We want our own pneumatic gate valve for ultra-high vacuum, DN40 with CF flanges. Our customers build small coating and analysis machines, and they bolt a valve like this between the chamber and a turbopump or load lock. They complain about size, and about valves that let go when the compressor trips. Plan on 400 a year, at a build cost under €900. We're a vacuum machine shop with one clean bench and one fitter on it, and there is no money for moulds or press dies.

Both ports must take standard CF40 flanges (ISO 3669, 70 mm across, six M6 on 58.7 mm). Keep it to 50 mm face to face, 300 mm above the port axis, 125 mm wide, 65 mm deep above the ports, and 3 kg. Open, it needs a straight clear bore of at least 34 mm. Shut, it has to hold one atmosphere from either side, and it must stay shut and sealed if the air supply fails. It runs on shop air at 4.5 to 6 bar through 6 mm tube, and should close in about a second without slamming.

The vacuum side has to suit 1e-10 mbar and a 200 °C bake with the valve open. The drive end sits outside the heating jacket, and there is room for a fan. The controller reads dry 24 V contacts through a nine-pin D-sub: "shut" must mean really locked and "open" must mean a clear bore. Aim for 40,000 cycles between services, and let the customer service it without taking the body out of the line.

---

## What the gate has to resist

I choose a 38 mm bore and an FKM ring of 39 x 3 mm around it. Its mean diameter is 42 mm.

- Atmosphere on the gate: π/4 × 42² × 0.101 = 140 N.
- Ring squeeze: I allow 3 N/mm, still to be tested. Over 132 mm that is 396 N.
- Together the linkage holds about 540 N square to the seat.

A metal gate seal would avoid the rubber, but at even 100 N/mm it needs 13 kN. That rules out a small cylinder and thin walls.

The flat walls also carry vacuum. At 57 mm span and 2.5 mm thickness, 0.1 × 57² / (2 × 2.5²) = 26 MPa. Annealed 304L yields near 120 MPa at 200 °C, so a flat case is enough.

## Getting the gate out of the way within 300 mm

The gate is 48.5 mm across. To clear the bore, the carriage must rise 24.3 + 19 mm, plus 3 mm because the gate drops as it folds back: 46.3 mm in all.

| Choice | Option | Result |
|---|---|---|
| Drive | Cylinder straight on the carriage | 28 mm more cylinder and about 50 mm more bellows: about 340 mm high. Loses |
| | **20 mm stroke through a lever** | 264.5 mm high |
| Holding shut | Air pressure | Lets go when the air fails. Loses |
| | **Knee that passes its straight line** | Holds without air |
| Bonnet seal | Round CF flange | The 57 x 17 mm opening needs CF63, 114 mm across against 65 mm. Loses |
| | **Rectangular copper gasket** | 55 mm deep |
| Body | Pocket milled from solid | 113 mm deep and 17 mm wide: slow, with a long cutter. Loses on cost |
| | **Open tray with a brazed back wall** | Short cutters |

The stem pushes a lever 17.3 mm from its anchor; the lever's far end is at 42.5 mm. A 20 mm stroke raises the carriage 48.3 mm, which leaves the gate 2 mm above the bore.

## Travelling clear, then pressing square

A ring dragged over its seat would wear and shed particles. The gate therefore hangs on four parallel links, and a spring folds it against the carriage with the ring about 1 mm off the seat. Near the bottom, a roller on the gate meets a fixed post. The gate stops level with the bore, the carriage continues, and the links push the gate 1.8 mm forward.

The links finish 15° from square, so the seal pushes the carriage up with 540 × tan 15° = 144 N. Four wheels carry the 540 N into the rear wall, and four side rollers take the linkage's sideways thrust.

The ring is squeezed 25% at nominal position. Five pin fits each give way by 0.02 mm, and play in the linkage's pins lets the carriage rise a little, which leaves about 20%.

## Locking without air

The lever and lower link stop 4° past straight. The knee then lies 1.1 mm beyond the line between anchor and carriage, while friction in a 4 mm pin shifts the force by only about 0.3 mm. The seal's own thrust keeps the knee on its stop.

A 40 mm piston gives 1,228 mm² × 0.45 = 553 N at 4.5 bar. Averaged over the travel that is 553 × 20/48.3 = 229 N at the carriage, and the knee gives more near the end.

At 6 bar, piston and bellows push with 767 N. Sideways thrust at the carriage is (767 × 11.5 − 144 × 24) / 63.5 = 84 N. The dog on the lower link takes (84 × 23.3 + 144 × 10) / 9, about 380 N. Bending beside its R3 root is 380 × 2.5 / (3 × 2.43² / 6), about 320 MPa. Annealed 304L yields near 200 MPa, so the links are age-hardened 17-4PH (over 700 MPa).

## Keeping air and grease out

The stem passes through an edge-welded bellows with air inside and vacuum outside. It is 36 mm long shut and 16 mm open. A sliding seal would leak a little on each stroke.

No grease is allowed inside, so coated hard pins run in steel eyes and the wheels run on bronze journals. Holes go through where they can, so that no gas is trapped.

## Fitting 45 mm between faces

The cavity is 17 mm, the case 22 mm, and each port adds 11.5 mm. Ordinary 13 mm flanges with the same 4 mm gap behind them would make 56 mm. I use 7.5 mm flanges with tapped M6 holes, which give 1.25 diameters of thread. Bolts must be short enough not to reach the case.

## Pieces, materials and processes

At 400 a year without dies, nearly everything is cut from stock or bought.

| Pieces | Material | Process and what it asks |
|---|---|---|
| Case, back wall | 304L | Milled, vacuum brazed; 0.05 mm gaps, R3.5 cavity corners |
| Port flanges | 304L | Turned; knife edges cut after brazing |
| Top flange, bonnet | 304L | Milled plate; sealing ridges cut after brazing |
| Bonnet gasket | OFHC copper | Laser-cut, annealed |
| Bellows | 316L | Pressed, edge-welded diaphragms from a specialist |
| Stem, disc, cap, tube, post, indicator rod | 304L | Turned; stem and rod ground |
| Levers and links | 17-4PH | Laser-cut from 2 and 3 mm sheet, reamed, hardened; gate links DLC coated |
| Pins, wheels, side rollers | 17-4PH | Turned; pins DLC coated |
| Bush, journals, stop roller | Phosphor bronze | Turned |
| Gate, carriage, anchor | 304L | Milled; gate turned first |
| Gate spring | 304 | Coiled |
| Neck, cylinder parts, piston, cam, cap | 6061-T6 | Turned and milled; anodised except piston and cam |
| Switch bracket | 304 | Laser-cut, bent |
| Cap gasket, label | Silicone sponge, PET | Laser-cut |

Bought parts are O-rings, piston guide ring, throttle elbows, microswitches, D-sub, standoffs, clips, wire and fasteners. The elbows throttle the exhaust, which sets the closing speed.

## Signals that mean what they say

A cam on the indicator rod presses one switch at each end. Its flanks move the roller 2.1 mm for each millimetre of stroke. Each roller ends 0.4 mm past its switching point, or 0.19 mm of stroke. The knee passes centre in the last 0.3 mm, so "shut" comes 0.11 mm after locking. Whether that covers the switch's differential travel and wear must be worked out; if not, the knee has to stop further past centre. Slots in the bracket allow each switch to be set.

## Building it on one clean bench

1. Braze the body and bonnet, cut their sealing edges, clean and leak test.
2. Weld the disc to the stem, and the bellows to the disc and its cap. Pin the levers to anchor and stem link so that the fork stays in line, weld the cap to its tube, and press in the bush.
3. Build gate and carriage, and pin them to the linkage.
4. Lower the whole mechanism into the body over a new gasket and tighten ten M6 bolts to a 0.2 mm gap. That gap is the reserve for pulling up a leak.
5. Add the neck, cylinder, switches and cap; test with helium.

Service takes off the four neck nuts and reverses step 4, and the body stays in the line.

## Check against the brief

| Target | Verdict |
|---|---|
| CF40 ports | Met on size: 70 mm, six M6 on 58.7 mm; bending of the thin flange still to be worked out |
| 50 mm face to face | Met: 45 mm |
| 300 mm above axis | Met: 264.5 mm, to the top of the D-sub |
| 125 mm wide, 65 mm deep | Met: 108 mm over the throttle knob; 55 mm |
| 3 kg | Met: 2.7 kg |
| 34 mm clear bore | Met: 38 mm |
| One atmosphere either way; shut without air | Holds by calculation; leak rate to be tested |
| 4.5 to 6 bar, 6 mm tube | Met on force: 229 N at the carriage at 4.5 bar, against the seal's 144 N |
| Closing in about 1 s without slamming | To be tested; adjustable |
| 1e-10 mbar, 200 °C bake | To be tested, with a cooler neck |
| Signals | "Open" met once set: 2 mm clear, 0.4 mm still to travel. "Shut" waits on its 0.11 mm |
| 40,000 cycles | To be tested |
| Service in the line | Met: the long screws drop 33.4 mm and have 35.2 mm |
| 400 a year, no moulds or press dies | Met on tooling: our pieces need none; the fitter's hours aren't worked out |
| €900 | Not costed; the brazed tray, laser-cut links and bought controls serve it, but quotes and work times must settle it before release |

Weak spots and what stays open:

- The neck has no thermal break. Its tube conducts 263 mm² × 0.167 W/mm·K / 42.5 mm, about 1 W/K, and the actuator is good for 80 °C. In a 200 °C bake that is up to 120 W, which a fan isn't shown to carry off: the neck must become stainless steel, at about 0.1 W/K.
- With the valve shut, the bake limit is 150 °C.
- If air fails while the valve is open and evacuated, atmosphere on the bellows pushes it toward shut with about 30 N. The buyer must say whether it may drift shut; if not, the air ports need pilot-operated check valves.
- The bonnet gasket is our own shape, so customers must buy it from us.
- The wheels press the annealed wall at roughly 490 MPa and may leave faint tracks. The life test must show whether that matters; if it does, the wheels must be wider or run on hardened strips.

design.py (build123d, millimetres) builds the pieces and their assembly, and ends with product, the parts list, where each made piece names the folder of its shop programs. Its other words: bodies: what moves as one, the first standing still; joins: how the copies of a body hold; joints: a tree, each at 0 in the pose drawn; after: joints that move first; flexible: thin and springy; stops: copies that meet at the end of a range; loops: pins that close a linkage; couples: gears, screws, belts and cables; followers: pushed along until they touch; springs: their two ends; order: each copy with the way it comes from, and how far; show: about six seconds of the product at work; stands: false if it is held, hung or bolted down; mounted: what a wall, door or bench holds; part_of: the larger machine; yearly: how many are made in a year; spec: the ratings, loads, sizes and flows of such a product; harnesses: wires and cables with their ends, holds and runs, cut to length. Part 1 of 2:

FILE: design.py
"""Pneumatic UHV gate valve, DN40 CF, linkage type. It is drawn shut and locked."""
from functools import cache
from math import acos, atan2, cos, degrees, dist, radians, sin, sqrt, tan

from build123d import *


PITCH = {2: 0.4, 3: 0.5, 4: 0.7, 5: 0.5, 6: 1, 9.73: 0.907}
CLEAR = {3: 3.4, 4: 4.5, 6: 6.6}
PLAY = 0.04  # running fits, off the shaft
TIGHT = 0.03  # press fits, on a made shaft or off the hole for a bought one
BRAZE = 0.1  # brazed and welded seats, off the inner piece
FLOAT = 0.1  # between links and wheels that lie side by side
EDGE = 0.4

# Ports: CF40 to ISO 3669, tapped M6, on a thin flange
CF_D, CF_T, CF_BACK_CHAMFER, CF_CIRCLE, CF_HOLES = 70, 7.5, 1.5, 58.7, 6
CF_RECESS_D, CF_FLOOR, KNIFE_D, KNIFE_DEPTH, KNIFE_FLANK = 48.3, 1.2, 41.9, 0.65, 20
BORE, PORT_FACE, PORT_NECK_D = 38, 22.5, 52
CF_LEAK_W, CF_LEAK_DEPTH = 1.5, 0.4  # two grooves for the helium test
PORT_SPIGOT_D, BRAZE_STOP = 49, 0.6  # its end is the seat, and a chamfer keeps the filler below it
PORT_Z = CF_D / 2

# Body and bonnet
CASE_W, CASE_T, CASE_R, CASE_Z = 62, 22, 2, 2.5
CAVITY_T, CAVITY_R, LEDGE, POST_D, POST_SPIGOT = 17, 3.5, 1, 4, 2
WALL = (CASE_T - CAVITY_T) / 2
CAVITY_W = CASE_W - 2 * WALL
PLATE_W, PLATE_D, PLATE_T, PLATE_R, PLATE_GAP = 90, 55, 11, 5, 0.2
BONNET_Z = 124
SOCKET, MOUTH_R, FUNNEL, FUNNEL_ANGLE = 5, 1, 1.5, 30  # the mouth leads the carriage into the case
FLANGE_Z = BONNET_Z - PLATE_GAP - PLATE_T
DECK_Z = BONNET_Z + PLATE_T
BOLT_PITCH, BOLT_Y, END_BOLT_X, END_BOLT_Y, BOLT_SINK = 29.5, 21, 39, 10, 7.5
NECK_BOLTS = [(x, y) for x in (-BOLT_PITCH, 0) for y in (-BOLT_Y, BOLT_Y)]
SHORT_BOLTS = [(BOLT_PITCH, -BOLT_Y), (BOLT_PITCH, BOLT_Y)] + [(x, y) for x in (-END_BOLT_X, END_BOLT_X) for y in (-END_BOLT_Y, END_BOLT_Y)]
WASHER_T, NUT_T = 1.6, 5.2

# Bonnet seal, drawn tightened: each ridge bites 0.25 into the soft copper, and 0.35 when the plates meet
RECESS_W, RECESS_D, RECESS_R, RECESS_DEPTH, LEAK_W = 69.5, 32, 8, 1.2, 2
GASKET_T, GASKET_WIDTH, GASKET_PLAY = 2, 4.5, 0.1
RIDGE_INSET, RIDGE_LAND, RIDGE_FLANK = 3, 0.2, 60
RIDGE_H = RECESS_DEPTH - KNIFE_DEPTH
RIDGE_FOOT = RIDGE_LAND / 2 + RIDGE_H / tan(radians(RIDGE_FLANK))
BITE = (GASKET_T - PLATE_GAP) / 2 - KNIFE_DEPTH

# Gate and carriage; heights are from the port's axis
SEAT_Y = -CAVITY_T / 2
GATE_D, GATE_T, GATE_GAP, LIFT = 48.5, 3.8, 0.05, 1.8
GATE_Y = SEAT_Y + GATE_GAP
# The ring is squeezed 25 % as drawn and 20 % once the pins have taken up their play; at 27 % the gate's face stops on the seat
GATE_RING, GROOVE_MOUTH, GROOVE_DEPTH, GROOVE_LIP, GROOVE_FLANK, GROOVE_R = (39, 3), 2.8, 2.2, 0.2, 66, 0.4
GATE_VENT_W, GATE_VENT_DEPTH, GATE_VENT_R = 1.5, 1.8, 18.5
RIB_IN, RIB_OUT, RIB_WALL = 3, 7, 2.7
SMALL_PIN, GATE_PIN_Y, GATE_PINS, ROLLER_D = 3, -1, (9, -16), 6.2  # the roller meets its post below the bore
GATE_LINK, GATE_LINK_W, GATE_LINK_ANGLE, LINK_T = 6.5, 5.5, 15, 2
LINK_PIN_Y = GATE_PIN_Y + GATE_LINK * cos(radians(GATE_LINK_ANGLE))
LINK_PINS = [z + GATE_LINK * sin(radians(GATE_LINK_ANGLE)) for z in GATE_PINS]
FOLD = degrees(acos(cos(radians(GATE_LINK_ANGLE)) - LIFT / GATE_LINK)) - GATE_LINK_ANGLE
CARRIAGE_W, CARRIAGE_H, CARRIAGE_T, CARRIAGE_R, WAIST_W, WAIST_H, SPINE_W, WING_T = 53, 52, 10.8, 3, 49.5, 36, 28, 5.6
CARRIAGE_Y = GATE_Y + GATE_T + LIFT
# A rib of full depth between the window and the hitch's pockets carries the seal's load across to the wheels
WINDOW_W, WINDOW_ENDS, WINDOW_R, CHANNEL_Y, HITCH_Z = 2 * (RIB_OUT + LINK_T + 2 * FLOAT), (-21.5, 14.5), 1.3, 4, 20
GATE_PIN_L = WINDOW_W - 2 * FLOAT
WHEEL_D, WHEEL_T, WHEEL_Z, WHEEL_RECESS_D, WHEEL_RECESS, SMALL_EDGE = 16.8, 2.8, 9, 6.5, 0.6, 0.2
WHEEL_Y = (CAVITY_T - WHEEL_D) / 2
SIDE_ROLLER_D, SIDE_ROLLER_Z = 10, 22.5  # these take the lower link's side thrust to the narrow walls
SIDE_ROLLERS = [(side * ((CAVITY_W - SIDE_ROLLER_D) / 2 - FLOAT), z) for side in (-1, 1) for z in (-SIDE_ROLLER_Z, SIDE_ROLLER_Z)]
AXLE_SHANK, AXLE_HEAD_D, AXLE_HEAD = 5.5, 6, 0.8
# The hooks bear on the far sides of their pins: 5.6 N with the gate folded back, 9.9 N with it shut
SPRING_D, SPRING_WIRE, SPRING_COILS, SPRING_FREE = 5.5, 0.7, 15, 20
SPRING_PINS = Vector(0, GATE_PIN_Y, PORT_Z + GATE_PINS[0]), Vector(0, LINK_PIN_Y, PORT_Z + LINK_PINS[1])
SPRING_WAY, HOOK = (SPRING_PINS[1] - SPRING_PINS[0]).normalized(), (SMALL_PIN + SPRING_WIRE) / 2
SPRING_ENDS = SPRING_PINS[0] - SPRING_WAY * HOOK, SPRING_PINS[1] + SPRING_WAY * HOOK
SPRING_L = (SPRING_ENDS[1] - SPRING_ENDS[0]).length

# Toggle linkage, points as x and z
AXIS_X, STROKE = -12.5, 20
PIN, EYE_R, LEVER_R, MID_LINK_T, LOWER_LINK_W = 4, 4, 3.4, 3, 7
LEVER, LOWER_LINK, STEM_LINK, STOP_FROM_KNEE, DOG_W, DOG_TIP, DOG_ROOT_R = 42.5, 25.4, 20, 9, 1, 0.8, 3
PAST_CENTRE = 4  # the last 0.3 of the stroke: the seal holds without air
SPAN = sqrt(LEVER**2 + LOWER_LINK**2 + 2 * LEVER * LOWER_LINK * cos(radians(PAST_CENTRE)))
ANCHOR_X, DRIVE, HITCH = -24, (AXIS_X, 105.5), (0, PORT_Z + HITCH_Z)
ANCHOR = (ANCHOR_X, HITCH[1] + sqrt(SPAN**2 - ANCHOR_X**2))
FORK = (AXIS_X, DRIVE[1] + STEM_LINK)
STACK = MID_LINK_T + 2 * (LINK_T + FLOAT)
ANCHOR_W, ANCHOR_D, ANCHOR_R, ANCHOR_SOCKET = 2 * EYE_R, 16, 3, 6
HITCH_POCKET_W, HITCH_POCKET_H, HITCH_RELIEF_W = 25, 10, 10
STEM_WAY_X, STEM_WAY_W, STEM_WAY_D, LEVER_WAY_END, LEVER_WAY_DEPTH, WAY_R = -10, 18, 13, 30, 5, 4.5


def heading(a, b):
    return degrees(atan2(b[1] - a[1], b[0] - a[0]))


def polar(a, length, angle):
    return a[0] + length * cos(radians(angle)), a[1] + length * sin(radians(angle))


LEVER_ANGLE = heading(ANCHOR, HITCH) - degrees(acos((LEVER**2 + SPAN**2 - LOWER_LINK**2) / (2 * LEVER * SPAN)))
KNEE, STOP = polar(ANCHOR, LEVER, LEVER_ANGLE), polar(ANCHOR, LEVER - STOP_FROM_KNEE, LEVER_ANGLE)
LEVER_HOLES = [(0, 0), (LEVER, 0), polar((0, 0), dist(ANCHOR, DRIVE), heading(ANCHOR, DRIVE) - LEVER_ANGLE), (LEVER - STOP_FROM_KNEE, 0)]
PIN_HEAD_D, PIN_HEAD, PIN_TAIL = 5.5, 1, 1
CLIPS = {SMALL_PIN: (1.9, 4.5), PIN: (3.2, 7)}  # DIN 6799: groove and outside diameter
CLIP_T, CLIP_GROOVE = {SMALL_PIN: 0.5, PIN: 0.6}, {SMALL_PIN: 0.6, PIN: 0.7}

# Bellows feedthrough
TUBE_D, TUBE_BORE, TUBE_L, TUBE_SOCKET = 30, 27, 44, 3.5
TUBE_Z = DECK_Z - TUBE_SOCKET
BELLOWS_D, BELLOWS_BORE, BELLOWS_L, LIP_W, LIP_H = 26, 13, 36, 0.8, 1
STEM_D, FORK_D, FORK_END, FORK_SLOT, FORK_L = 10, 11, 4.5, 9.5, 12
DISC_T, STEM_FLATS, STEM_FLATS_L, STEM_RAMP = 2, 8, 5, 30
STEM_Z = FORK[1] - FORK_END
DISC_Z = STEM_Z + FORK_L
BELLOWS_Z = DISC_Z + DISC_T + LIP_H
PLUG_Z, PLUG_RIM, PLUG_STEP, VENT_D, VENT_R = BELLOWS_Z + BELLOWS_L, 1.5, 0.5, 2, 10.5
PLUG_H = TUBE_Z + TUBE_L + PLUG_RIM - PLUG_Z
BUSH_D, BUSH_L, BUSH_COLLAR_D, BUSH_COLLAR = 14, 20, 16, 1.5
BUSH_BORE = STEM_D + 0.02  # the press fit closes it by as much
BUSH_Z = PLUG_Z + LIP_H

# Neck and air cylinder
NECK_D, FOOT_X, FOOT_W, FOOT_D, FOOT_T, FOOT_R = 36, -BOLT_PITCH / 2, 42, 53, 5.5, 6
NECK_BORE, NECK_ROOF, NECK_HOLE, NECK_CIRCLE, BREATHER_W, BREATHER_DEPTH = 31, 4, 15, 23, 3, 1
BASE_Z, END_T, BARREL_L, BARREL_D, BARREL_FLATS, TIE_CIRCLE = 187, 5, 64, 73.5, 53, 60
BARREL_Z = BASE_Z + END_T
COVER_Z = BARREL_Z + BARREL_L
TOP_Z = COVER_Z + END_T
AIR_PORTS, G18, SPOT_D, SPOT_R = (205, 247), 9.73, 16, 35.5  # G1/8 to ISO 228
CYLINDER, BASE_SPIGOT, COVER_SPIGOT, LEAD_IN = 40, 10, 5, 1.5
PORT_THREAD, PORT_DEPTH, ORIFICE = 8, 11, 3
UNDERCUT_D, UNDERCUT_L, UNDERCUT_RAMP = 41.4, 3.5, 2  # the piston's ring goes in clear of the lower orifice
TIE_THREAD, COVER_THREAD, BASE_THREAD = 13, 9, 9.5
PISTON_D, PISTON_T, STUD, STUD_L, STUD_THREAD = 39.5, 11, 6, 17, 9
GUIDE_BORE, GUIDE_W, GUIDE_AT, PISTON_RING_AT = 36.9, 2.5, 1.5, 7.5  # guide ring to ISO 10766
ROD_D, ROD_NUT_D, ROD_NUT_H, ROD_FLATS, ROD_THREAD = 6, 15, 12.5, 13, 7.5
PISTON_Z = COVER_Z - COVER_SPIGOT - STROKE - ROD_NUT_H - PISTON_T
ROD_Z = PISTON_Z + PISTON_T
PISTON_RING, END_RING, STEM_RING, ROD_RING, NUT_RING = (35, 3), (37.5, 1.5), (10, 2.5), (6, 1.5), (8, 1.5)  # bore and cord
GLAND = {1.5: 2, 2.5: 3.3, 3: 4}  # groove width by cord
END_RING_AT, ROD_GLAND_D, NUT_GLAND_D, NUT_GLAND_DEPTH = 2.3, 8.4, 11, 1.15

# Bought microswitch and hexagon standoff
SW_HX = -8.6  # lever's hinge along x
SW_HY = 7.6  # lever's hinge above the mounting holes
SW_REACH = 16  # lever's length from its hinge
SW_LIFT = 12.5  # lever's slope at rest
SW_WIDE = 3.6  # lever width
SW_ROLLER = 4.8  # roller diameter, 0 for a plain lever
SW_RISE = 3.4  # roller's axis above the lever
SW_L = 19.8  # case length
SW_H = 10.2  # case height
SW_T = 6.4  # case thickness
SW_BELOW = 2.9  # mounting holes above the case's foot
SW_PITCH = 9.5  # between the mounting holes
SW_HOLE = 2.35  # mounting hole
SW_PX = -2.5  # plunger from the middle, along x
SW_PD = 2  # plunger diameter
SW_TX = [-8, 0.8, 8]  # terminals along x
SW_TERM_W = 3.2  # terminal width
SW_TERM_L = 6.4  # terminal length
SW_TERM_T = 0.5  # terminal thickness
SW_EYE = 1.6  # hole in the terminal, 0 for none
SPACER_M = 3  # both threads, major diameter
SPACER_PITCH = 0.5  # thread pitch
SPACER_L = 25  # length of the hexagon, the height that it gives
SPACER_STUD = 6  # stud length
SPACER_AF = 5.5  # width across flats
SPACER_DEPTH = 6  # female thread depth

# Position indicator
SEAL_T, CAP_D, CAP_FLATS, CAP_H, CAP_CORNER, CAP_ROUND = 1, 75, 54, 33.5, 10, 3
CAP_WALL, CAP_ROOF, RAIL_L, RAIL_WIDTHS, RAIL_H = 3, 2, 32, (3, 14), 6.5
CAP_Z = TOP_Z + SEAL_T
SPONGE_T = 1.5  # the cap squeezes it by a third
SOCKET_Y, PAD_W, PAD_D, PAD_R, PAD_H = 13.5, 37, 15, 3, 0.5
DSUB_PITCH, DSUB_SHELL, DSUB_FLANGE, DSUB_FLANGE_T, DSUB_H = 25, (17.3, 7.9), (30.8, 12.5), 1, 6  # DE-9 to IEC 60807
DSUB_PINS = {n: ((3 - n) * 2.77, 1.42) if n < 6 else ((7.5 - n) * 2.77, -1.42) for n in range(1, 10)}  # a socket reads 5 to 1 on its face
DSUB_BACK, DSUB_CUPS, DSUB_ROOM = 4, 7, 1.1
POSTS = [(side * DSUB_PITCH / 2, SOCKET_Y) for side in (-1, 1)]
# Each roller ends on a steep flank of the cam, 0.4 past its switching point. So it trips in the last 0.3 of the stroke:
# shut with the knee past centre, open with the bore clear. Each switch is set to that in its own slots
CAM_D, CAM_HUB, CAM_LAND, CAM_SLOPE, CAM_SOCKET, CAM_THREAD, CAM_MIDDLE = 16, 8, 0.5, 25, 2, 5, 267.5
CAM_RAMP = (CAM_D - CAM_HUB) / 2 * tan(radians(CAM_SLOPE))
CAM_H = CAM_LAND + 2 * CAM_RAMP
CAM_Z = CAM_MIDDLE - CAM_H / 2
SWITCH_X, SWITCH_SWING, SWITCH_RANGE, SWITCH_SLOT, SWITCH_TRIM, SWITCH_WASHER_T = 20.4, 8.9, 10.5, 2.2, 1, 0.3
SWITCH_HINGE = Pos(SW_HX, SW_HY, SW_T / 2)
PRESSED = (SWITCH_HINGE * Rot(Z=SW_LIFT - SWITCH_SWING) * Pos(SW_REACH, SW_RISE)).position  # the roller's axis
CAM_REACH = CAM_LAND / 2 + (CAM_D / 2 + PRESSED.Y - SWITCH_X) * tan(radians(CAM_SLOPE)) + SW_ROLLER / 2 / cos(radians(CAM_SLOPE))
SWITCHES = [(-SWITCH_X, CAM_MIDDLE - CAM_REACH + PRESSED.X), (SWITCH_X, CAM_MIDDLE + STROKE + CAM_REACH - PRESSED.X)]
BRACKET_T, BRACKET_W, BRACKET_H, BRACKET_GAP, BRACKET_NOTCH_Y = 1.5, 50, 30, 18, 9
BRACKET_FOOT_W, BRACKET_FOOT_Y, BRACKET_WING_Z = 32, -18, 3.5
BRACKET_SCREWS = [(-6, -13.5), (6, -13.5)]
DSUB_Z = TOP_Z + RAIL_H + SPACER_L
LABEL_W, LABEL_H, LABEL_T, LABEL_Z = 44, 12, 0.1, 124

UP, DOWN = (Align.CENTER, Align.CENTER, Align.MIN), (Align.CENTER, Align.CENTER, Align.MAX)


def ring_of(circle, count, start=0):
    return [polar((0, 0), circle / 2, start + 360 * k / count) for k in range(count)]


TIES, NECK_SCREWS = ring_of(TIE_CIRCLE, 4, 45), ring_of(NECK_CIRCLE, 4, 45)


def half_section(points):
    """The face to revolve about z, from pairs of diameter and height."""
    with BuildSketch(Plane.XZ) as section:
        Polygon(*[(d / 2, z) for d, z in points], align=None)
    return section.sketch


def rounded(width, depth, radius, at=(0, 0)):
    with BuildSketch() as outline:
        with Locations(at):
            RectangleRounded(width, depth, radius)
    return outline.sketch


def span_outline(width, ends, radius):
    return rounded(width, ends[1] - ends[0], radius, (0, sum(ends) / 2))


def flatted(diameter, flats, corner=0):
    """A circle with two flats: the section of cylinder and cap."""
    with BuildSketch() as outline:
        Circle(diameter / 2)
        Rectangle(2 * diameter, flats, mode=Mode.INTERSECT)
        if corner:
            fillet(outline.vertices().filter_by(lambda v: abs(v.Y) > 1), corner)
    return outline.sketch


def seal_line(inset):
    """A line of the bonnet seal, so far inside the wall of its recess."""
    return rounded(RECESS_W - 2 * inset, RECESS_D - 2 * inset, RECESS_R - inset)


@cache
def seal_ridge():
    """The sealing ridge, with its tip on z = 0."""
    with BuildPart() as ridge:
        with BuildSketch(Plane.XZ):
            with Locations((RECESS_W / 2 - RIDGE_INSET, 0)):
                Trapezoid(2 * RIDGE_FOOT, RIDGE_H, RIDGE_FLANK, align=(Align.CENTER, Align.MAX))
        sweep(path=seal_line(RIDGE_INSET).wire())
    return ridge.part


@cache
def seal_recess():
    """What is cut from a face on z = 0 to leave the recess, its ridge and the groove for the helium test."""
    with BuildPart() as recess:
        extrude(seal_line(0), -RECESS_DEPTH)
        Box(PLATE_W / 2, LEAK_W, KNIFE_DEPTH, align=(Align.MAX, Align.CENTER, Align.MAX))
        add(Pos(Z=-KNIFE_DEPTH) * seal_ridge(), mode=Mode.SUBTRACT)
    return recess.part


def drilled_depth(size, thread):
    return thread + 2 * PITCH[size]


def tapped_hole(size, thread):
    """A blind tapped hole under z = 0, with its core hole and the drill's point."""
    core, depth = size - PITCH[size], drilled_depth(size, thread)
    with BuildPart() as hole:
        revolve(half_section([(0, 0), (size, 0), (size, -thread), (core, -thread), (core, -depth), (0, -depth - 0.3 * core)]))
    return hole.part


# ---- Body

KNIFE_ROOT = KNIFE_DEPTH + (CF_RECESS_D - KNIFE_D) / 2 * tan(radians(KNIFE_FLANK))
KNIFE = [(CF_RECESS_D, 0), (CF_RECESS_D, -KNIFE_ROOT), (KNIFE_D, -KNIFE_DEPTH), (KNIFE_D, -CF_FLOOR), (BORE, -CF_FLOOR)]
PORT_L, PORT_SHOULDER = PORT_FACE + SEAT_Y, PORT_FACE - CASE_T / 2
PORT_BACK = [(PORT_SPIGOT_D - BRAZE - 2 * BRAZE_STOP, -PORT_L), (PORT_SPIGOT_D - BRAZE, BRAZE_STOP - PORT_L), (PORT_SPIGOT_D - BRAZE, -PORT_SHOULDER),
             (PORT_NECK_D, -PORT_SHOULDER), (PORT_NECK_D, -CF_T), (CF_D - 2 * CF_BACK_CHAMFER, -CF_T), (CF_D, CF_BACK_CHAMFER - CF_T)]
PORT_RIM = [(CF_D, -EDGE), (CF_D - 2 * EDGE, 0)]


def make_port_flange():
    with BuildPart() as flange:
        revolve(half_section(KNIFE + [(BORE, -PORT_L)] + PORT_BACK + PORT_RIM))
        Box(CF_LEAK_W, CF_D, CF_LEAK_DEPTH, align=DOWN, mode=Mode.SUBTRACT)
        with Locations(*ring_of(CF_CIRCLE, CF_HOLES)):
            Hole(6 / 2)
    return flange.part


CASE_ENDS = CASE_Z - PORT_Z, FLANGE_Z + SOCKET - PORT_Z


def cavity_outline(grow=0):
    """It runs out at the top of the case."""
    return span_outline(CAVITY_W + 2 * grow, (CASE_ENDS[0] + WALL - grow, CASE_ENDS[1] + 10), CAVITY_R + grow)


def make_case():
    """A tray that is open at the back; the port's axis is z, and y is up."""
    with BuildPart() as case:
        with Locations((0, sum(CASE_ENDS) / 2)):
            Box(CASE_W, CASE_ENDS[1] - CASE_ENDS[0], CASE_T)
        fillet(case.edges().filter_by(Axis.Y), CASE_R)
        extrude(Pos(Z=CAVITY_T / 2) * cavity_outline(), -CASE_T, mode=Mode.SUBTRACT)
        extrude(Pos(Z=-CAVITY_T / 2) * cavity_outline(LEDGE), -WALL, mode=Mode.SUBTRACT)  # takes the back wall
        Hole(PORT_SPIGOT_D / 2)
        with Locations(Rot(X=90)):
            Hole(POST_SPIGOT / 2)
    return case.part


def back_outline():
    with BuildSketch() as outline:
        add(cavity_outline(LEDGE - BRAZE / 2))
        split(bisect_by=Plane.XZ.offset(-CASE_ENDS[1]))
    return outline.sketch


def make_case_back():
    with BuildPart() as back:
        extrude(back_outline(), WALL)
        Hole(PORT_SPIGOT_D / 2)
    return back.part


POST_H = PORT_Z + GATE_PINS[1] - ROLLER_D / 2 - CASE_Z
POST = [(POST_SPIGOT - BRAZE, 0), (POST_SPIGOT - BRAZE, WALL), (POST_D, WALL), (POST_D, POST_H)]


def make_stop_post():
    """It stops the gate on the port's axis."""
    with BuildPart() as post:
        revolve(half_section([(0, POST_H), (0, 0)] + POST))
    return post.part


def socket_outline():
    return rounded(CASE_W + BRAZE, CASE_T + BRAZE, CASE_R)


def mouth_outline(grow=0):
    return rounded(CAVITY_W + 2 * grow, CAVITY_T + 2 * grow, MOUTH_R + grow)


FUNNEL_DEPTH = RECESS_DEPTH + FUNNEL / tan(radians(FUNNEL_ANGLE))


def make_top_flange():
    with BuildPart() as flange:
        extrude(rounded(PLATE_W, PLATE_D, PLATE_R), PLATE_T)
        chamfer(flange.edges().filter_by(Plane.XY), EDGE)
        extrude(socket_outline(), SOCKET, mode=Mode.SUBTRACT)
        extrude(mouth_outline(), PLATE_T, mode=Mode.SUBTRACT)
        loft([Pos(Z=PLATE_T - FUNNEL_DEPTH) * mouth_outline(), Pos(Z=PLATE_T - RECESS_DEPTH) * mouth_outline(FUNNEL)], mode=Mode.SUBTRACT)
        add(Pos(Z=PLATE_T) * seal_recess(), mode=Mode.SUBTRACT)
        with Locations(*NECK_BOLTS, *SHORT_BOLTS):
            Hole(CLEAR[6] / 2)
    return flange.part


def gasket_ring(play):
    with BuildPart() as ring:
        extrude(seal_line(play), GASKET_T)
        extrude(seal_line(GASKET_PLAY + GASKET_WIDTH), GASKET_T, mode=Mode.SUBTRACT)
    return ring.part


def make_bonnet_gasket():
    """It goes in flat; the ridges sink into it and spread it to the recess's wall."""
    with BuildPart() as gasket:
        add(gasket_ring(0))
        with Locations(Pos(Z=BITE), Location((0, 0, GASKET_T - BITE), (180, 0, 0))):
            add(seal_ridge(), mode=Mode.SUBTRACT)
    return gasket.part


# ---- Bonnet and feedthrough

def stem_way():
    return rounded(STEM_WAY_W, STEM_WAY_D, WAY_R, (STEM_WAY_X, 0))


def lever_way():
    left, right = STEM_WAY_X - STEM_WAY_W / 2, LEVER_WAY_END
    return rounded(right - left, STEM_WAY_D, WAY_R, ((left + right) / 2, 0))


def anchor_outline(play=0):
    """Oblong, so that the socket keys the anchor in the linkage's plane."""
    return rounded(ANCHOR_W - play, ANCHOR_D - play, ANCHOR_R - play / 2)


def make_bonnet():
    with BuildPart() as bonnet:
        extrude(rounded(PLATE_W, PLATE_D, PLATE_R), PLATE_T)
        chamfer(bonnet.edges().filter_by(Plane.XY), EDGE)
        add(Rot(X=180) * seal_recess(), mode=Mode.SUBTRACT)
        extrude(stem_way(), PLATE_T, mode=Mode.SUBTRACT)
        extrude(lever_way(), LEVER_WAY_DEPTH, mode=Mode.SUBTRACT)
        extrude(Pos(X=ANCHOR_X) * anchor_outline(), ANCHOR_SOCKET, mode=Mode.SUBTRACT)
        with Locations((AXIS_X, 0, PLATE_T)):
            Hole(TUBE_D / 2, TUBE_SOCKET)
        with Locations(*[(x, y, PLATE_T) for x, y in NECK_BOLTS + SHORT_BOLTS]):
            CounterSinkHole(6 / 2, BOLT_SINK / 2, counter_sink_angle=90)
    return bonnet.part


ANCHOR_L = BONNET_Z + ANCHOR_SOCKET - ANCHOR[1] + EYE_R
TONGUE_L = BONNET_Z + RECESS_DEPTH - ANCHOR[1] + EYE_R


def make_anchor():
    with BuildPart() as anchor:
        extrude(anchor_outline(BRAZE), ANCHOR_L)
        with GridLocations(0, MID_LINK_T + ANCHOR_D, 1, 2):
            Box(ANCHOR_W, ANCHOR_D, TONGUE_L, align=UP, mode=Mode.SUBTRACT)
        with Locations(Location((0, 0, EYE_R), (90, 0, 0))):
            Hole(PIN / 2)
    return anchor.part


def make_sleeve(outside, bore, length):
    with BuildPart() as sleeve:
        Cylinder(outside / 2, length, align=UP)
        Hole(bore / 2)
    return sleeve.part


def make_bonnet_tube():
    return make_sleeve(TUBE_D - BRAZE, TUBE_BORE, TUBE_L)


def make_bellows():
    return make_sleeve(BELLOWS_D, BELLOWS_BORE, BELLOWS_L)


STEM_SHOULDER = PISTON_Z - STEM_Z
STEM_L = STEM_SHOULDER + STUD_L
STEM = [(STUD - 1.4, STEM_L), (STUD, STEM_L - 0.7), (STUD, STEM_SHOULDER), (STEM_D - 0.6, STEM_SHOULDER), (STEM_D - PLAY, STEM_SHOULDER - 1),
        (STEM_D - PLAY, FORK_L), (FORK_D, FORK_L), (FORK_D, 0)]
STEM_RAMP_L = (STEM_D - STEM_FLATS) / 2 / tan(radians(STEM_RAMP))


def make_stem():
    with BuildPart() as stem:
        revolve(half_section([(0, 0), (0, STEM_L)] + STEM))
        Box(FORK_D, MID_LINK_T + 2 * FLOAT, FORK_SLOT, align=UP, mode=Mode.SUBTRACT)
        with GridLocations(0, STACK + FORK_D, 1, 2):
            Box(FORK_D, FORK_D, FORK_SLOT, align=UP, mode=Mode.SUBTRACT)
        with BuildSketch(Plane.YZ):  # a spanner here keeps the nut's torque off the bellows; the O-ring leaves the flats by ramps
            with Locations((0, STEM_SHOULDER - STEM_FLATS_L)):
                Polygon((STEM_FLATS / 2, STEM_FLATS_L), (STEM_FLATS / 2, 0), (STEM_D / 2, -STEM_RAMP_L), (STEM_D / 2, STEM_FLATS_L), align=None)
            mirror(about=Plane.YZ)
        extrude(amount=STEM_D / 2, both=True, mode=Mode.SUBTRACT)
        with Locations(Location((0, 0, FORK_END), (90, 0, 0))):
            Hole(PIN / 2)
    return stem.part


LIP_BORE = BELLOWS_D - 2 * LIP_W


def make_stem_disc():
    with BuildPart() as disc:
        Cylinder(BELLOWS_D / 2, DISC_T + LIP_H, align=UP)
        with Locations((0, 0, DISC_T + LIP_H)):
            CounterBoreHole(STEM_D / 2, LIP_BORE / 2, LIP_H)  # leaves the weld lip for the bellows
    return disc.part


# The butt weld to the tube goes right through and melts the short locating step, so no crevice is left
PLUG_SEAT = PLUG_H - PLUG_RIM
PLUG = [(BELLOWS_D, 0), (BELLOWS_D, PLUG_SEAT - PLUG_STEP), (TUBE_BORE - BRAZE, PLUG_SEAT - PLUG_STEP), (TUBE_BORE - BRAZE, PLUG_SEAT),
        (TUBE_D - BRAZE, PLUG_SEAT), (TUBE_D - BRAZE, PLUG_H)]


def make_bellows_cap():
    with BuildPart() as cap:
        revolve(half_section(PLUG + [(BUSH_D, PLUG_H), (BUSH_D, LIP_H), (LIP_BORE, LIP_H), (LIP_BORE, 0)]))
        with Locations((VENT_R, 0)):
            Hole(VENT_D / 2)  # the bellows breathes here
    return cap.part


BUSH_SEAT = PLUG_H - LIP_H
BUSH_PILOT = [(BUSH_D - 0.6, BUSH_L), (BUSH_D - PLAY, BUSH_L - 0.3), (BUSH_D - PLAY, BUSH_SEAT + BUSH_COLLAR), (BUSH_COLLAR_D, BUSH_SEAT + BUSH_COLLAR)]
BUSH_FOOT = [(BUSH_COLLAR_D, BUSH_SEAT), (BUSH_D + TIGHT, BUSH_SEAT), (BUSH_D + TIGHT, EDGE), (BUSH_D + TIGHT - 2 * SMALL_EDGE, 0)]


def make_stem_bush():
    with BuildPart() as bush:
        revolve(half_section([(BUSH_BORE, 0), (BUSH_BORE, BUSH_L)] + BUSH_PILOT + BUSH_FOOT))
    return bush.part


# ---- Linkage

def link_outline(centres, width):
    with BuildSketch() as outline:
        with Locations((centres / 2, 0)):
            SlotCenterToCenter(centres, width)
    return outline.sketch


def lever_outline():
    with BuildSketch() as outline:
        Polygon(*LEVER_HOLES[:3], align=None)
        offset(amount=LEVER_R)
    return outline.sketch


DOG_FACE = -(PIN - PLAY) / 2 - STOP_FROM_KNEE * sin(radians(PAST_CENTRE))
DOG_END = LOWER_LINK + STOP_FROM_KNEE + DOG_TIP


def lower_link_outline():
    """The hitch is at the origin; past the knee, the dog lands on the stop pin."""
    with BuildSketch() as outline:
        Polygon((0, -LOWER_LINK_W / 2), (LOWER_LINK / 2, -LOWER_LINK_W / 2), (LOWER_LINK + EYE_R / 2, -LOWER_LINK_W), (DOG_END, DOG_FACE - DOG_W),
                (DOG_END, DOG_FACE), (LOWER_LINK, DOG_FACE), (LOWER_LINK, LOWER_LINK_W / 2), (0, LOWER_LINK_W / 2), align=None)
        with Locations((0, 0), (LOWER_LINK, 0)):
            Circle(LOWER_LINK_W / 2)
        fillet(outline.vertices().sort_by_distance((LOWER_LINK + EYE_R / 2, DOG_FACE, 0))[0], DOG_ROOT_R)
    return outline.sketch


def make_link(outline, thickness, holes, eye):
    with BuildPart() as link:
        extrude(outline, thickness)
        with Locations(*holes):
            Hole(eye / 2)
    return link.part


def make_upper_link():
    return make_link(lever_outline(), LINK_T, LEVER_HOLES, PIN)


def make_stem_link():
    return make_link(link_outline(STEM_LINK, 2 * EYE_R), MID_LINK_T, [(0, 0), (STEM_LINK, 0)], PIN)


def make_lower_link():
    return make_link(lower_link_outline(), MID_LINK_T, [(0, 0), (LOWER_LINK, 0)], PIN)


def make_gate_link():
    return make_link(link_outline(GATE_LINK, GATE_LINK_W), LINK_T, [(0, 0), (GATE_LINK, 0)], SMALL_PIN)


PIVOT_GRIP, CARRIAGE_GRIP = STACK + FLOAT, SPINE_W / 2 + FLOAT


def pin_end(size, grip):
    tip = grip + CLIP_GROOVE[size] + PIN_TAIL
    return [(size - 0.5, tip), (size - PLAY, tip - 0.25)]


def clip_groove(size, grip):
    return Pos(Z=grip) * make_sleeve(size, CLIPS[size][0], CLIP_GROOVE[size])


PIVOT_PIN = pin_end(PIN, PIVOT_GRIP) + [(PIN - PLAY, 0), (PIN_HEAD_D, 0), (PIN_HEAD_D, -PIN_HEAD)]
CARRIAGE_PIN = pin_end(SMALL_PIN, CARRIAGE_GRIP)


@cache
def make_pivot_pin():
    with BuildPart() as pin:
        revolve(half_section([(0, -PIN_HEAD), (0, PIVOT_PIN[0][1])] + PIVOT_PIN))
        add(clip_groove(PIN, PIVOT_GRIP), mode=Mode.SUBTRACT)
    return pin.part


def make_carriage_pin():
    with BuildPart() as pin:
        revolve(half_section([(SMALL_PIN - PLAY, 0), (0, 0), (0, CARRIAGE_PIN[0][1])] + CARRIAGE_PIN))
        add(clip_groove(SMALL_PIN, CARRIAGE_GRIP), mode=Mode.SUBTRACT)
        mirror(about=Plane.XY)
    return pin.part


def make_gate_pin():
    """It floats in the gate, between the walls of the carriage's window."""
    with BuildPart() as pin:
        Cylinder((SMALL_PIN - PLAY) / 2, GATE_PIN_L)
        chamfer(pin.edges().filter_by(GeomType.CIRCLE), SMALL_EDGE)
    return pin.part


# ---- Gate and carriage: the side toward the seat is z = 0, and y is up

GATE_PIN_DEPTH = GATE_PIN_Y - GATE_Y
GATE_H = GATE_PIN_DEPTH + RIB_WALL
GROOVE_FLOOR = GROOVE_MOUTH + 2 * (GROOVE_DEPTH - GROOVE_LIP) / tan(radians(GROOVE_FLANK))
GROOVE_WALL = [(GROOVE_MOUTH, 0), (GROOVE_MOUTH, -GROOVE_LIP), (GROOVE_FLOOR, -GROOVE_DEPTH)]
DOVETAIL = [(sum(GATE_RING) + side * width, z) for side in (1, -1) for width, z in GROOVE_WALL[::side]]  # both lips close over the cord
RIB_ENDS = GATE_PINS[1] - RIB_WALL, GATE_PINS[0] + RIB_WALL


def rib_outline():
    return span_outline(2 * RIB_OUT, RIB_ENDS, 1)


def make_gate():
    with BuildPart() as gate:
        extrude(rib_outline(), -GATE_H)
        Box(2 * RIB_IN, GATE_D, GATE_H, align=DOWN, mode=Mode.SUBTRACT)
        Cylinder(GATE_D / 2, GATE_T, align=DOWN)
        revolve(half_section(DOVETAIL), mode=Mode.SUBTRACT)
        fillet(gate.edges(Select.LAST).group_by(Axis.Z)[0], GROOVE_R)
        with BuildSketch():
            with PolarLocations((GATE_VENT_R + GATE_D / 2) / 2, 2, 90):
                SlotCenterToCenter(GATE_D / 2 - GATE_VENT_R, GATE_VENT_W)
        extrude(amount=-GATE_VENT_DEPTH, mode=Mode.SUBTRACT)  # vents both undercuts, and leaves the floor whole
        with Locations(*[Location((0, y, -GATE_PIN_DEPTH), (0, 90, 0)) for y in GATE_PINS]):
            Hole(SMALL_PIN / 2)
    return gate.part


def carriage_outline():
    return rounded(CARRIAGE_W, CARRIAGE_H, CARRIAGE_R)


def hitch_pocket(width):
    return rounded(width, 2 * HITCH_POCKET_H, CARRIAGE_R, (0, CARRIAGE_H / 2))


CHANNEL_DEPTH = CHANNEL_Y - CARRIAGE_Y
HITCH_DEPTH = MID_LINK_T / 2 + FLOAT - CARRIAGE_Y
RELIEF_DEPTH = CARRIAGE_Y + CARRIAGE_T + MID_LINK_T / 2 - STACK


def make_carriage():
    with BuildPart() as carriage:
        extrude(carriage_outline(), -CARRIAGE_T)
        with GridLocations(CARRIAGE_W, 0, 2, 1):
            Box(CARRIAGE_W - WAIST_W, WAIST_H, CARRIAGE_T, align=DOWN, mode=Mode.SUBTRACT)  # for the wheels
            with Locations((0, 0, -WING_T)):
                Box(CARRIAGE_W - SPINE_W, CARRIAGE_H, CARRIAGE_T, align=DOWN, mode=Mode.SUBTRACT)  # for the side rollers
        extrude(span_outline(WINDOW_W, WINDOW_ENDS, WINDOW_R), -CARRIAGE_T, mode=Mode.SUBTRACT)
        Box(WINDOW_W, CARRIAGE_H / 2, CHANNEL_DEPTH, align=(Align.CENTER, Align.MAX, Align.MAX), mode=Mode.SUBTRACT)  # passes the stop post
        extrude(hitch_pocket(HITCH_POCKET_W), -HITCH_DEPTH, mode=Mode.SUBTRACT)  # the lower link swings here
        extrude(Pos(Z=-CARRIAGE_T) * hitch_pocket(HITCH_RELIEF_W), RELIEF_DEPTH, mode=Mode.SUBTRACT)  # for the E-ring
        with Locations((0, HITCH_Z)):
            Hole(PIN / 2)
        with Locations(*[Location((0, y, CARRIAGE_Y - LINK_PIN_Y), (0, 90, 0)) for y in LINK_PINS],
                       *[Location((0, y, CARRIAGE_Y - WHEEL_Y), (0, 90, 0)) for y in (-WHEEL_Z, WHEEL_Z)], *SIDE_ROLLERS):
            Hole(SMALL_PIN / 2)  # all through, so that no gas is trapped
    return carriage.part


def make_wheel(diameter=WHEEL_D):
    with BuildPart() as wheel:
        Cylinder(diameter / 2, WHEEL_T, align=UP)
        chamfer(wheel.edges().filter_by(GeomType.CIRCLE), SMALL_EDGE)
        with Locations((0, 0, WHEEL_T)):
            CounterBoreHole(PIN / 2, WHEEL_RECESS_D / 2, WHEEL_RECESS)
    return wheel.part


def make_side_roller():
    return make_wheel(SIDE_ROLLER_D)


JOURNAL = WHEEL_T - WHEEL_RECESS + 2 * FLOAT
AXLE = [(SMALL_PIN - 0.3, -AXLE_SHANK), (SMALL_PIN + TIGHT, 0.5 - AXLE_SHANK), (SMALL_PIN + TIGHT, 0), (PIN - PLAY, 0), (PIN - PLAY, JOURNAL),
        (AXLE_HEAD_D, JOURNAL), (AXLE_HEAD_D, JOURNAL + AXLE_HEAD)]


def make_wheel_pin():
    """The bronze journal of a wheel or a side roller."""
    with BuildPart() as pin:
        revolve(half_section([(0, JOURNAL + AXLE_HEAD), (0, -AXLE_SHANK)] + AXLE))
    return pin.part


ROLLER_L = 2 * (RIB_IN - FLOAT)


def make_stop_roller():
    return make_sleeve(ROLLER_D, SMALL_PIN, ROLLER_L)


def make_gate_spring():
    with BuildPart() as spring:
        add(make_sleeve(SPRING_D, SPRING_D - 2 * SPRING_WIRE, SPRING_L))
        with Locations(*[Location((0, 0, z), (90, 0, 0)) for z in (HOOK, SPRING_L - HOOK)]):
            Hole(SMALL_PIN / 2)
    return spring.part


# ---- Actuator

NECK_H = BASE_Z - DECK_Z
FOOT_HOLES = [(x - AXIS_X, y) for x, y in NECK_BOLTS]


def foot_outline():
    return rounded(FOOT_W, FOOT_D, FOOT_R, (FOOT_X - AXIS_X, 0))


def make_neck():
    with BuildPart() as neck:
        extrude(foot_outline(), FOOT_T)
        Cylinder(NECK_D / 2, NECK_H, align=UP)
        Cylinder(NECK_BORE / 2, NECK_H - NECK_ROOF, align=UP, mode=Mode.SUBTRACT)
        Hole(NECK_HOLE / 2)
        with Locations(*FOOT_HOLES):
            Hole(CLEAR[6] / 2)
        with Locations(*NECK_SCREWS):
            Hole(CLEAR[4] / 2)
        Box(BREATHER_W, FOOT_D, BREATHER_DEPTH, align=(Align.CENTER, Align.MIN, Align.MIN), mode=Mode.SUBTRACT)  # breather and helium port
    return neck.part


def ring_groove(ring, z):
    """The groove for an O-ring that seals in the cylinder's bore."""
    bore, cord = ring
    return Pos(Z=z - GLAND[cord] / 2) * make_sleeve(CYLINDER, bore, GLAND[cord])


SPIGOT_D = CYLINDER - 2 * PLAY
GLAND_DEPTH = BUSH_Z + BUSH_L + GLAND[STEM_RING[1]] - BASE_Z
STEM_HOLE, ROD_HOLE, PISTON_HOLE = STEM_D + 0.2, ROD_D + 0.4, STUD + 0.1


def make_cylinder_base():
    with BuildPart() as base:
        extrude(flatted(BARREL_D, BARREL_FLATS), END_T)
        Cylinder(SPIGOT_D / 2, END_T + BASE_SPIGOT, align=UP)
        chamfer(base.edges().group_by(Axis.Z)[-1], EDGE)
        add(ring_groove(END_RING, END_T + END_RING_AT), mode=Mode.SUBTRACT)
        with Locations(Rot(X=180)):
            CounterBoreHole(STEM_HOLE / 2, BUSH_D / 2, GLAND_DEPTH)  # centres on the bush, which closes the stem's gland
        with Locations(*TIES):
            Hole(CLEAR[6] / 2)
        add([Location((x, y, 0), (180, 0, 0)) * tapped_hole(4, BASE_THREAD) for x, y in NECK_SCREWS], mode=Mode.SUBTRACT)
    return base.part


G18_CORE = 8.8
UNDERCUT_WALL = [(CYLINDER, UNDERCUT_L / 2 + UNDERCUT_RAMP), (UNDERCUT_D, UNDERCUT_L / 2)]
UNDERCUT = [(d, AIR_PORTS[0] - BARREL_Z + side * z) for side in (1, -1) for d, z in UNDERCUT_WALL[::side]]


def make_barrel():
    with BuildPart() as port:
        revolve(half_section([(0, 2), (SPOT_D, 2), (SPOT_D, 0), (G18, 0), (G18, -PORT_THREAD), (G18_CORE, -PORT_THREAD), (G18_CORE, -PORT_DEPTH),
                              (ORIFICE, -PORT_DEPTH - 0.3 * (G18_CORE - ORIFICE)), (ORIFICE, -SPOT_R), (0, -SPOT_R)]))
    with BuildPart() as barrel:
        extrude(flatted(BARREL_D, BARREL_FLATS), BARREL_L)
        revolve(half_section([(0, 0), (CYLINDER + 1, 0), (CYLINDER, LEAD_IN), (CYLINDER, BARREL_L - LEAD_IN), (CYLINDER + 1, BARREL_L), (0, BARREL_L)]),
                mode=Mode.SUBTRACT)
        revolve(half_section(UNDERCUT), mode=Mode.SUBTRACT)
        add([Location((SPOT_R, 0, z - BARREL_Z), (0, 90, 0)) * port.part for z in AIR_PORTS], mode=Mode.SUBTRACT)
        add([Location((x, y, 0), (180, 0, 0)) * tapped_hole(6, TIE_THREAD) for x, y in TIES], mode=Mode.SUBTRACT)
        add([Pos(x, y, BARREL_L) * tapped_hole(4, COVER_THREAD) for x, y in TIES], mode=Mode.SUBTRACT)
    return barrel.part


COVER_SINK, POST_THREAD, BRACKET_THREAD = 9.2, 7, 5.5
RAIL_Y = CAP_FLATS / 2 - CAP_WALL - FLOAT


def rail_outlines():
    return [rounded(RAIL_L, width, 1, (0, side * (RAIL_Y - width / 2))) for side, width in zip((-1, 1), RAIL_WIDTHS)]


def make_cylinder_cover():
    with BuildPart() as cover:
        extrude(flatted(BARREL_D, BARREL_FLATS), END_T)
        Cylinder(SPIGOT_D / 2, COVER_SPIGOT, align=DOWN)
        chamfer(cover.edges().group_by(Axis.Z)[0], EDGE)
        add(ring_groove(END_RING, -END_RING_AT), mode=Mode.SUBTRACT)
        for rail in rail_outlines():
            extrude(rail, END_T + RAIL_H)  # these locate the cap, and the rear one carries the standoffs
        Hole(ROD_HOLE / 2)
        Cylinder(ROD_GLAND_D / 2, GLAND[ROD_RING[1]], mode=Mode.SUBTRACT)
        with Locations(*[(x, y, END_T) for x, y in TIES]):
            CounterSinkHole(CLEAR[4] / 2, COVER_SINK / 2, counter_sink_angle=90)
        add([Pos(x, y, END_T + RAIL_H) * tapped_hole(3, POST_THREAD) for x, y in POSTS], mode=Mode.SUBTRACT)
        add([Pos(x, y, END_T) * tapped_hole(3, BRACKET_THREAD) for x, y in BRACKET_SCREWS], mode=Mode.SUBTRACT)
    return cover.part


def make_piston():
    with BuildPart() as piston:
        Cylinder(PISTON_D / 2, PISTON_T, align=UP)
        chamfer(piston.edges().filter_by(GeomType.CIRCLE), EDGE)
        add(ring_groove(PISTON_RING, PISTON_RING_AT), mode=Mode.SUBTRACT)
        add(Pos(Z=GUIDE_AT) * make_sleeve(CYLINDER, GUIDE_BORE, GUIDE_W), mode=Mode.SUBTRACT)
        with Locations((0, 0, PISTON_T)):
            CounterBoreHole(PISTON_HOLE / 2, NUT_GLAND_D / 2, NUT_GLAND_DEPTH)
    return piston.part


ROD_L = CAM_Z + CAM_SOCKET - ROD_Z
ROD = [(ROD_D - 0.8, ROD_L), (ROD_D - PLAY, ROD_L - 1), (ROD_D - PLAY, ROD_NUT_H), (ROD_NUT_D, ROD_NUT_H), (ROD_NUT_D, 0)]


def make_indicator_rod():
    """Its foot is the piston's cap nut, and the stop of the open valve."""
    with BuildPart() as rod:
        revolve(half_section([(0, 0), (0, ROD_L)] + ROD))
        with GridLocations(0, ROD_FLATS + ROD_NUT_D, 1, 2):
            Box(ROD_NUT_D, ROD_NUT_D, ROD_NUT_H, align=UP, mode=Mode.SUBTRACT)
        add(Rot(X=180) * tapped_hole(STUD, ROD_THREAD), mode=Mode.SUBTRACT)
        add(Pos(Z=ROD_L) * tapped_hole(3, CAM_THREAD), mode=Mode.SUBTRACT)
    return rod.part


# ---- Position indicator

CAM = [(CAM_HUB, 0), (CAM_D, CAM_RAMP), (CAM_D, CAM_H - CAM_RAMP), (CAM_HUB, CAM_H)]


def make_cam():
    """It is screwed down on the end of the indicator rod."""
    with BuildPart() as cam:
        revolve(half_section([(0, CAM_H), (0, 0)] + CAM))
        with Locations(Rot(X=180)):
            CounterBoreHole(CLEAR[3] / 2, (ROD_D + FLOAT) / 2, CAM_SOCKET)
    return cam.part


SWITCH_HOLES = [(x, z + side * SW_PITCH / 2) for x, z in SWITCHES for side in (-1, 1)]


def make_switch_bracket():
    outer, inner = -SW_T / 2, -SW_T / 2 - BRACKET_T
    with BuildPart() as bracket:
        with BuildSketch(Plane.YZ) as section:
            Polygon((outer, 0), (BRACKET_FOOT_Y, 0), (BRACKET_FOOT_Y, BRACKET_T), (inner, BRACKET_T), (inner, BRACKET_H), (outer, BRACKET_H), align=None)
            fillet(section.vertices().sort_by_distance((inner, BRACKET_T, 0))[0], BRACKET_T)
            fillet(section.vertices().sort_by_distance((outer, 0, 0))[0], 2 * BRACKET_T)
        extrude(amount=BRACKET_W / 2, both=True)
        Box(BRACKET_GAP, 2 * BRACKET_NOTCH_Y, BRACKET_H, align=UP, mode=Mode.SUBTRACT)  # the cam passes here
        with GridLocations(BRACKET_W, 0, 2, 1):
            Box(BRACKET_W - BRACKET_FOOT_W, -2 * BRACKET_FOOT_Y, BRACKET_WING_Z, align=UP, mode=Mode.SUBTRACT)  # the bend ends short of the slots
        with Locations(*BRACKET_SCREWS):
            Hole(CLEAR[3] / 2)
        with BuildSketch(Plane.XZ):
            with Locations(*[(x, z - TOP_Z) for x, z in SWITCH_HOLES]):
                SlotCenterToCenter(2 * SWITCH_TRIM, SWITCH_SLOT)
        extrude(amount=-inner, mode=Mode.SUBTRACT)
    return bracket.part


def cap_outline(inset=0):
    return flatted(CAP_D - 2 * inset, CAP_FLATS - 2 * inset, CAP_CORNER - inset)


def dsub_outline(grow=0, at=(0, 0)):
    with BuildSketch() as outline:
        with Locations(at):
            Trapezoid(DSUB_SHELL[0] + 2 * grow, DSUB_SHELL[1] + 2 * grow, 80, rotation=180)
        fillet(outline.vertices(), 2.5 + grow)
    return outline.sketch


def pad_outline():
    return rounded(PAD_W, PAD_D, PAD_R, (0, SOCKET_Y))


def make_cap():
    with BuildPart() as cap:
        extrude(cap_outline(), CAP_H)
        fillet(cap.edges().group_by(Axis.Z)[-1], CAP_ROUND)
        extrude(pad_outline(), CAP_H + PAD_H)
        extrude(cap_outline(CAP_WALL), CAP_H - CAP_ROOF, mode=Mode.SUBTRACT)
        extrude(dsub_outline(DSUB_ROOM, (0, SOCKET_Y)), CAP_H + PAD_H, mode=Mode.SUBTRACT)  # admits the plug's shell
        with Locations(*POSTS):
            Hole(CLEAR[3] / 2)
    return cap.part


def make_cap_gasket():
    with BuildPart() as gasket:
        extrude(cap_outline(EDGE), SPONGE_T)
        extrude(cap_outline(CAP_WALL), SPONGE_T, mode=Mode.SUBTRACT)
    return gasket.part


def label_outline():
    return rounded(LABEL_W, LABEL_H, 0.5)


def make_label():
    with BuildPart() as label:
        extrude(label_outline(), LABEL_T)
    return label.part


# ---- Bought parts

def hexagon(flats):
    with BuildSketch() as outline:
        RegularPolygon(flats / 2, 6, major_radius=False)
    return outline.sketch


@cache
def make_hex(flats, height, bore):
    with BuildPart() as nut:
        Cylinder(0.58 * flats, height, align=UP)
        chamfer(nut.edges().filter_by(GeomType.CIRCLE), 0.07 * flats)
        extrude(hexagon(flats), height, mode=Mode.INTERSECT)
        if bore:
            Hole(bore / 2)
    return nut.part


@cache
def make_cap_screw(size, length):
    head, key = {2: (3.8, 1.5), 4: (7, 3), 6: (10, 5)}[size]
    with BuildPart() as screw:
        Cylinder(head / 2, size, align=UP)
        Cylinder(size / 2, length, align=DOWN)
        chamfer(screw.edges().group_by(Axis.Z)[0] + screw.edges().group_by(Axis.Z)[-1], size / 10)
        extrude(Pos(Z=size) * hexagon(key), -0.55 * size, mode=Mode.SUBTRACT)
    return screw.part


@cache
def make_base_screw():
    with BuildPart() as screw:
        Cylinder(6 / 2, 16, align=DOWN)
        chamfer(screw.edges().group_by(Axis.Z)[0], 0.6)
        add(make_hex(10, 4, 0))
    return screw.part


@cache
def make_cover_screw():
    with BuildPart() as screw:
        revolve(half_section([(0, 0), (8.96, 0), (4, -2.48), (4, -12), (0, -12)]))
        extrude(hexagon(2.5), -1.8, mode=Mode.SUBTRACT)
    return screw.part


def make_pan_screw(length):
    with BuildPart() as screw:
        Cylinder(5.6 / 2, 2.4, align=UP)
        fillet(screw.edges().group_by(Axis.Z)[-1], 1.2)
        Cylinder(3 / 2, length, align=DOWN)
        with Locations(Pos(Z=2.4), Location((0, 0, 2.4), 90)):
            Box(3, 0.7, 1.4, align=DOWN, mode=Mode.SUBTRACT)
    return screw.part


@cache
def make_spring_washer():
    with BuildPart() as washer:
        add(make_sleeve(9.9, 6.7, WASHER_T))
        with Locations(Location((5, 0, WASHER_T / 2), (30, 0, 0))):
            Box(5, 0.3, 4 * WASHER_T, mode=Mode.SUBTRACT)
    return washer.part

def make_guide_ring():
    with BuildPart() as ring:
        add(make_sleeve(CYLINDER - PLAY, GUIDE_BORE, GUIDE_W - FLOAT))
        Box(CYLINDER, 1.5, GUIDE_W, align=(Align.MAX, Align.CENTER, Align.MIN), mode=Mode.SUBTRACT)
    return ring.part


@cache
def make_e_ring(size):
    groove, outside = CLIPS[size]
    with BuildPart() as ring:
        add(make_sleeve(outside, groove, CLIP_T[size]))
        Box(outside, 0.85 * groove, CLIP_T[size], align=(Align.MIN, Align.CENTER, Align.MIN), mode=Mode.SUBTRACT)
    return ring.part


def make_o_ring(bore, cord):
    with BuildPart() as ring:
        Torus((bore + cord) / 2, cord / 2)
    return ring.part


def make_spacer_standoff():
    up, down = (Align.CENTER, Align.CENTER, Align.MIN), (Align.CENTER, Align.CENTER, Align.MAX)
    with BuildPart() as standoff:
        Cylinder(0.59 * SPACER_AF, SPACER_L, align=up)
        chamfer(standoff.edges().filter_by(GeomType.CIRCLE), 0.08 * SPACER_AF)  # turned ends, which cut the hexagon's corners
        with BuildSketch():
            RegularPolygon(SPACER_AF / 2, 6, major_radius=False, rotation=30)
        extrude(amount=SPACER_L, mode=Mode.INTERSECT)
        with Locations((0, 0, SPACER_L)):
            Cylinder(SPACER_M / 2, SPACER_DEPTH, align=down, mode=Mode.SUBTRACT)  # female thread, at its major diameter
        Cylinder(SPACER_M / 2 - 0.65 * SPACER_PITCH, 1.5 * SPACER_PITCH, align=down)  # undercut
        with Locations((0, 0, -1.5 * SPACER_PITCH)):
            Cylinder(SPACER_M / 2, SPACER_STUD - 1.5 * SPACER_PITCH, align=down)  # stud
        chamfer(standoff.edges().group_by(Axis.Z)[0], 0.6 * SPACER_PITCH)
    return standoff.part


def make_dsub():
    with BuildPart() as socket:
        extrude(rounded(*DSUB_FLANGE, 1), DSUB_FLANGE_T)
        extrude(dsub_outline(), DSUB_FLANGE_T + DSUB_H)
        fillet(socket.edges().group_by(Axis.Z)[-1], 0.6)
        extrude(dsub_outline(), -DSUB_BACK)
        with GridLocations(DSUB_PITCH, 0, 2, 1):
            Hole(3.1 / 2)
        with Locations(*DSUB_PINS.values()):
            Cylinder(0.8, DSUB_CUPS, align=DOWN)
        with Locations(*[(x, y, DSUB_FLANGE_T + DSUB_H) for x, y in DSUB_PINS.values()]):
            Hole(0.55, 5)
    return socket.part
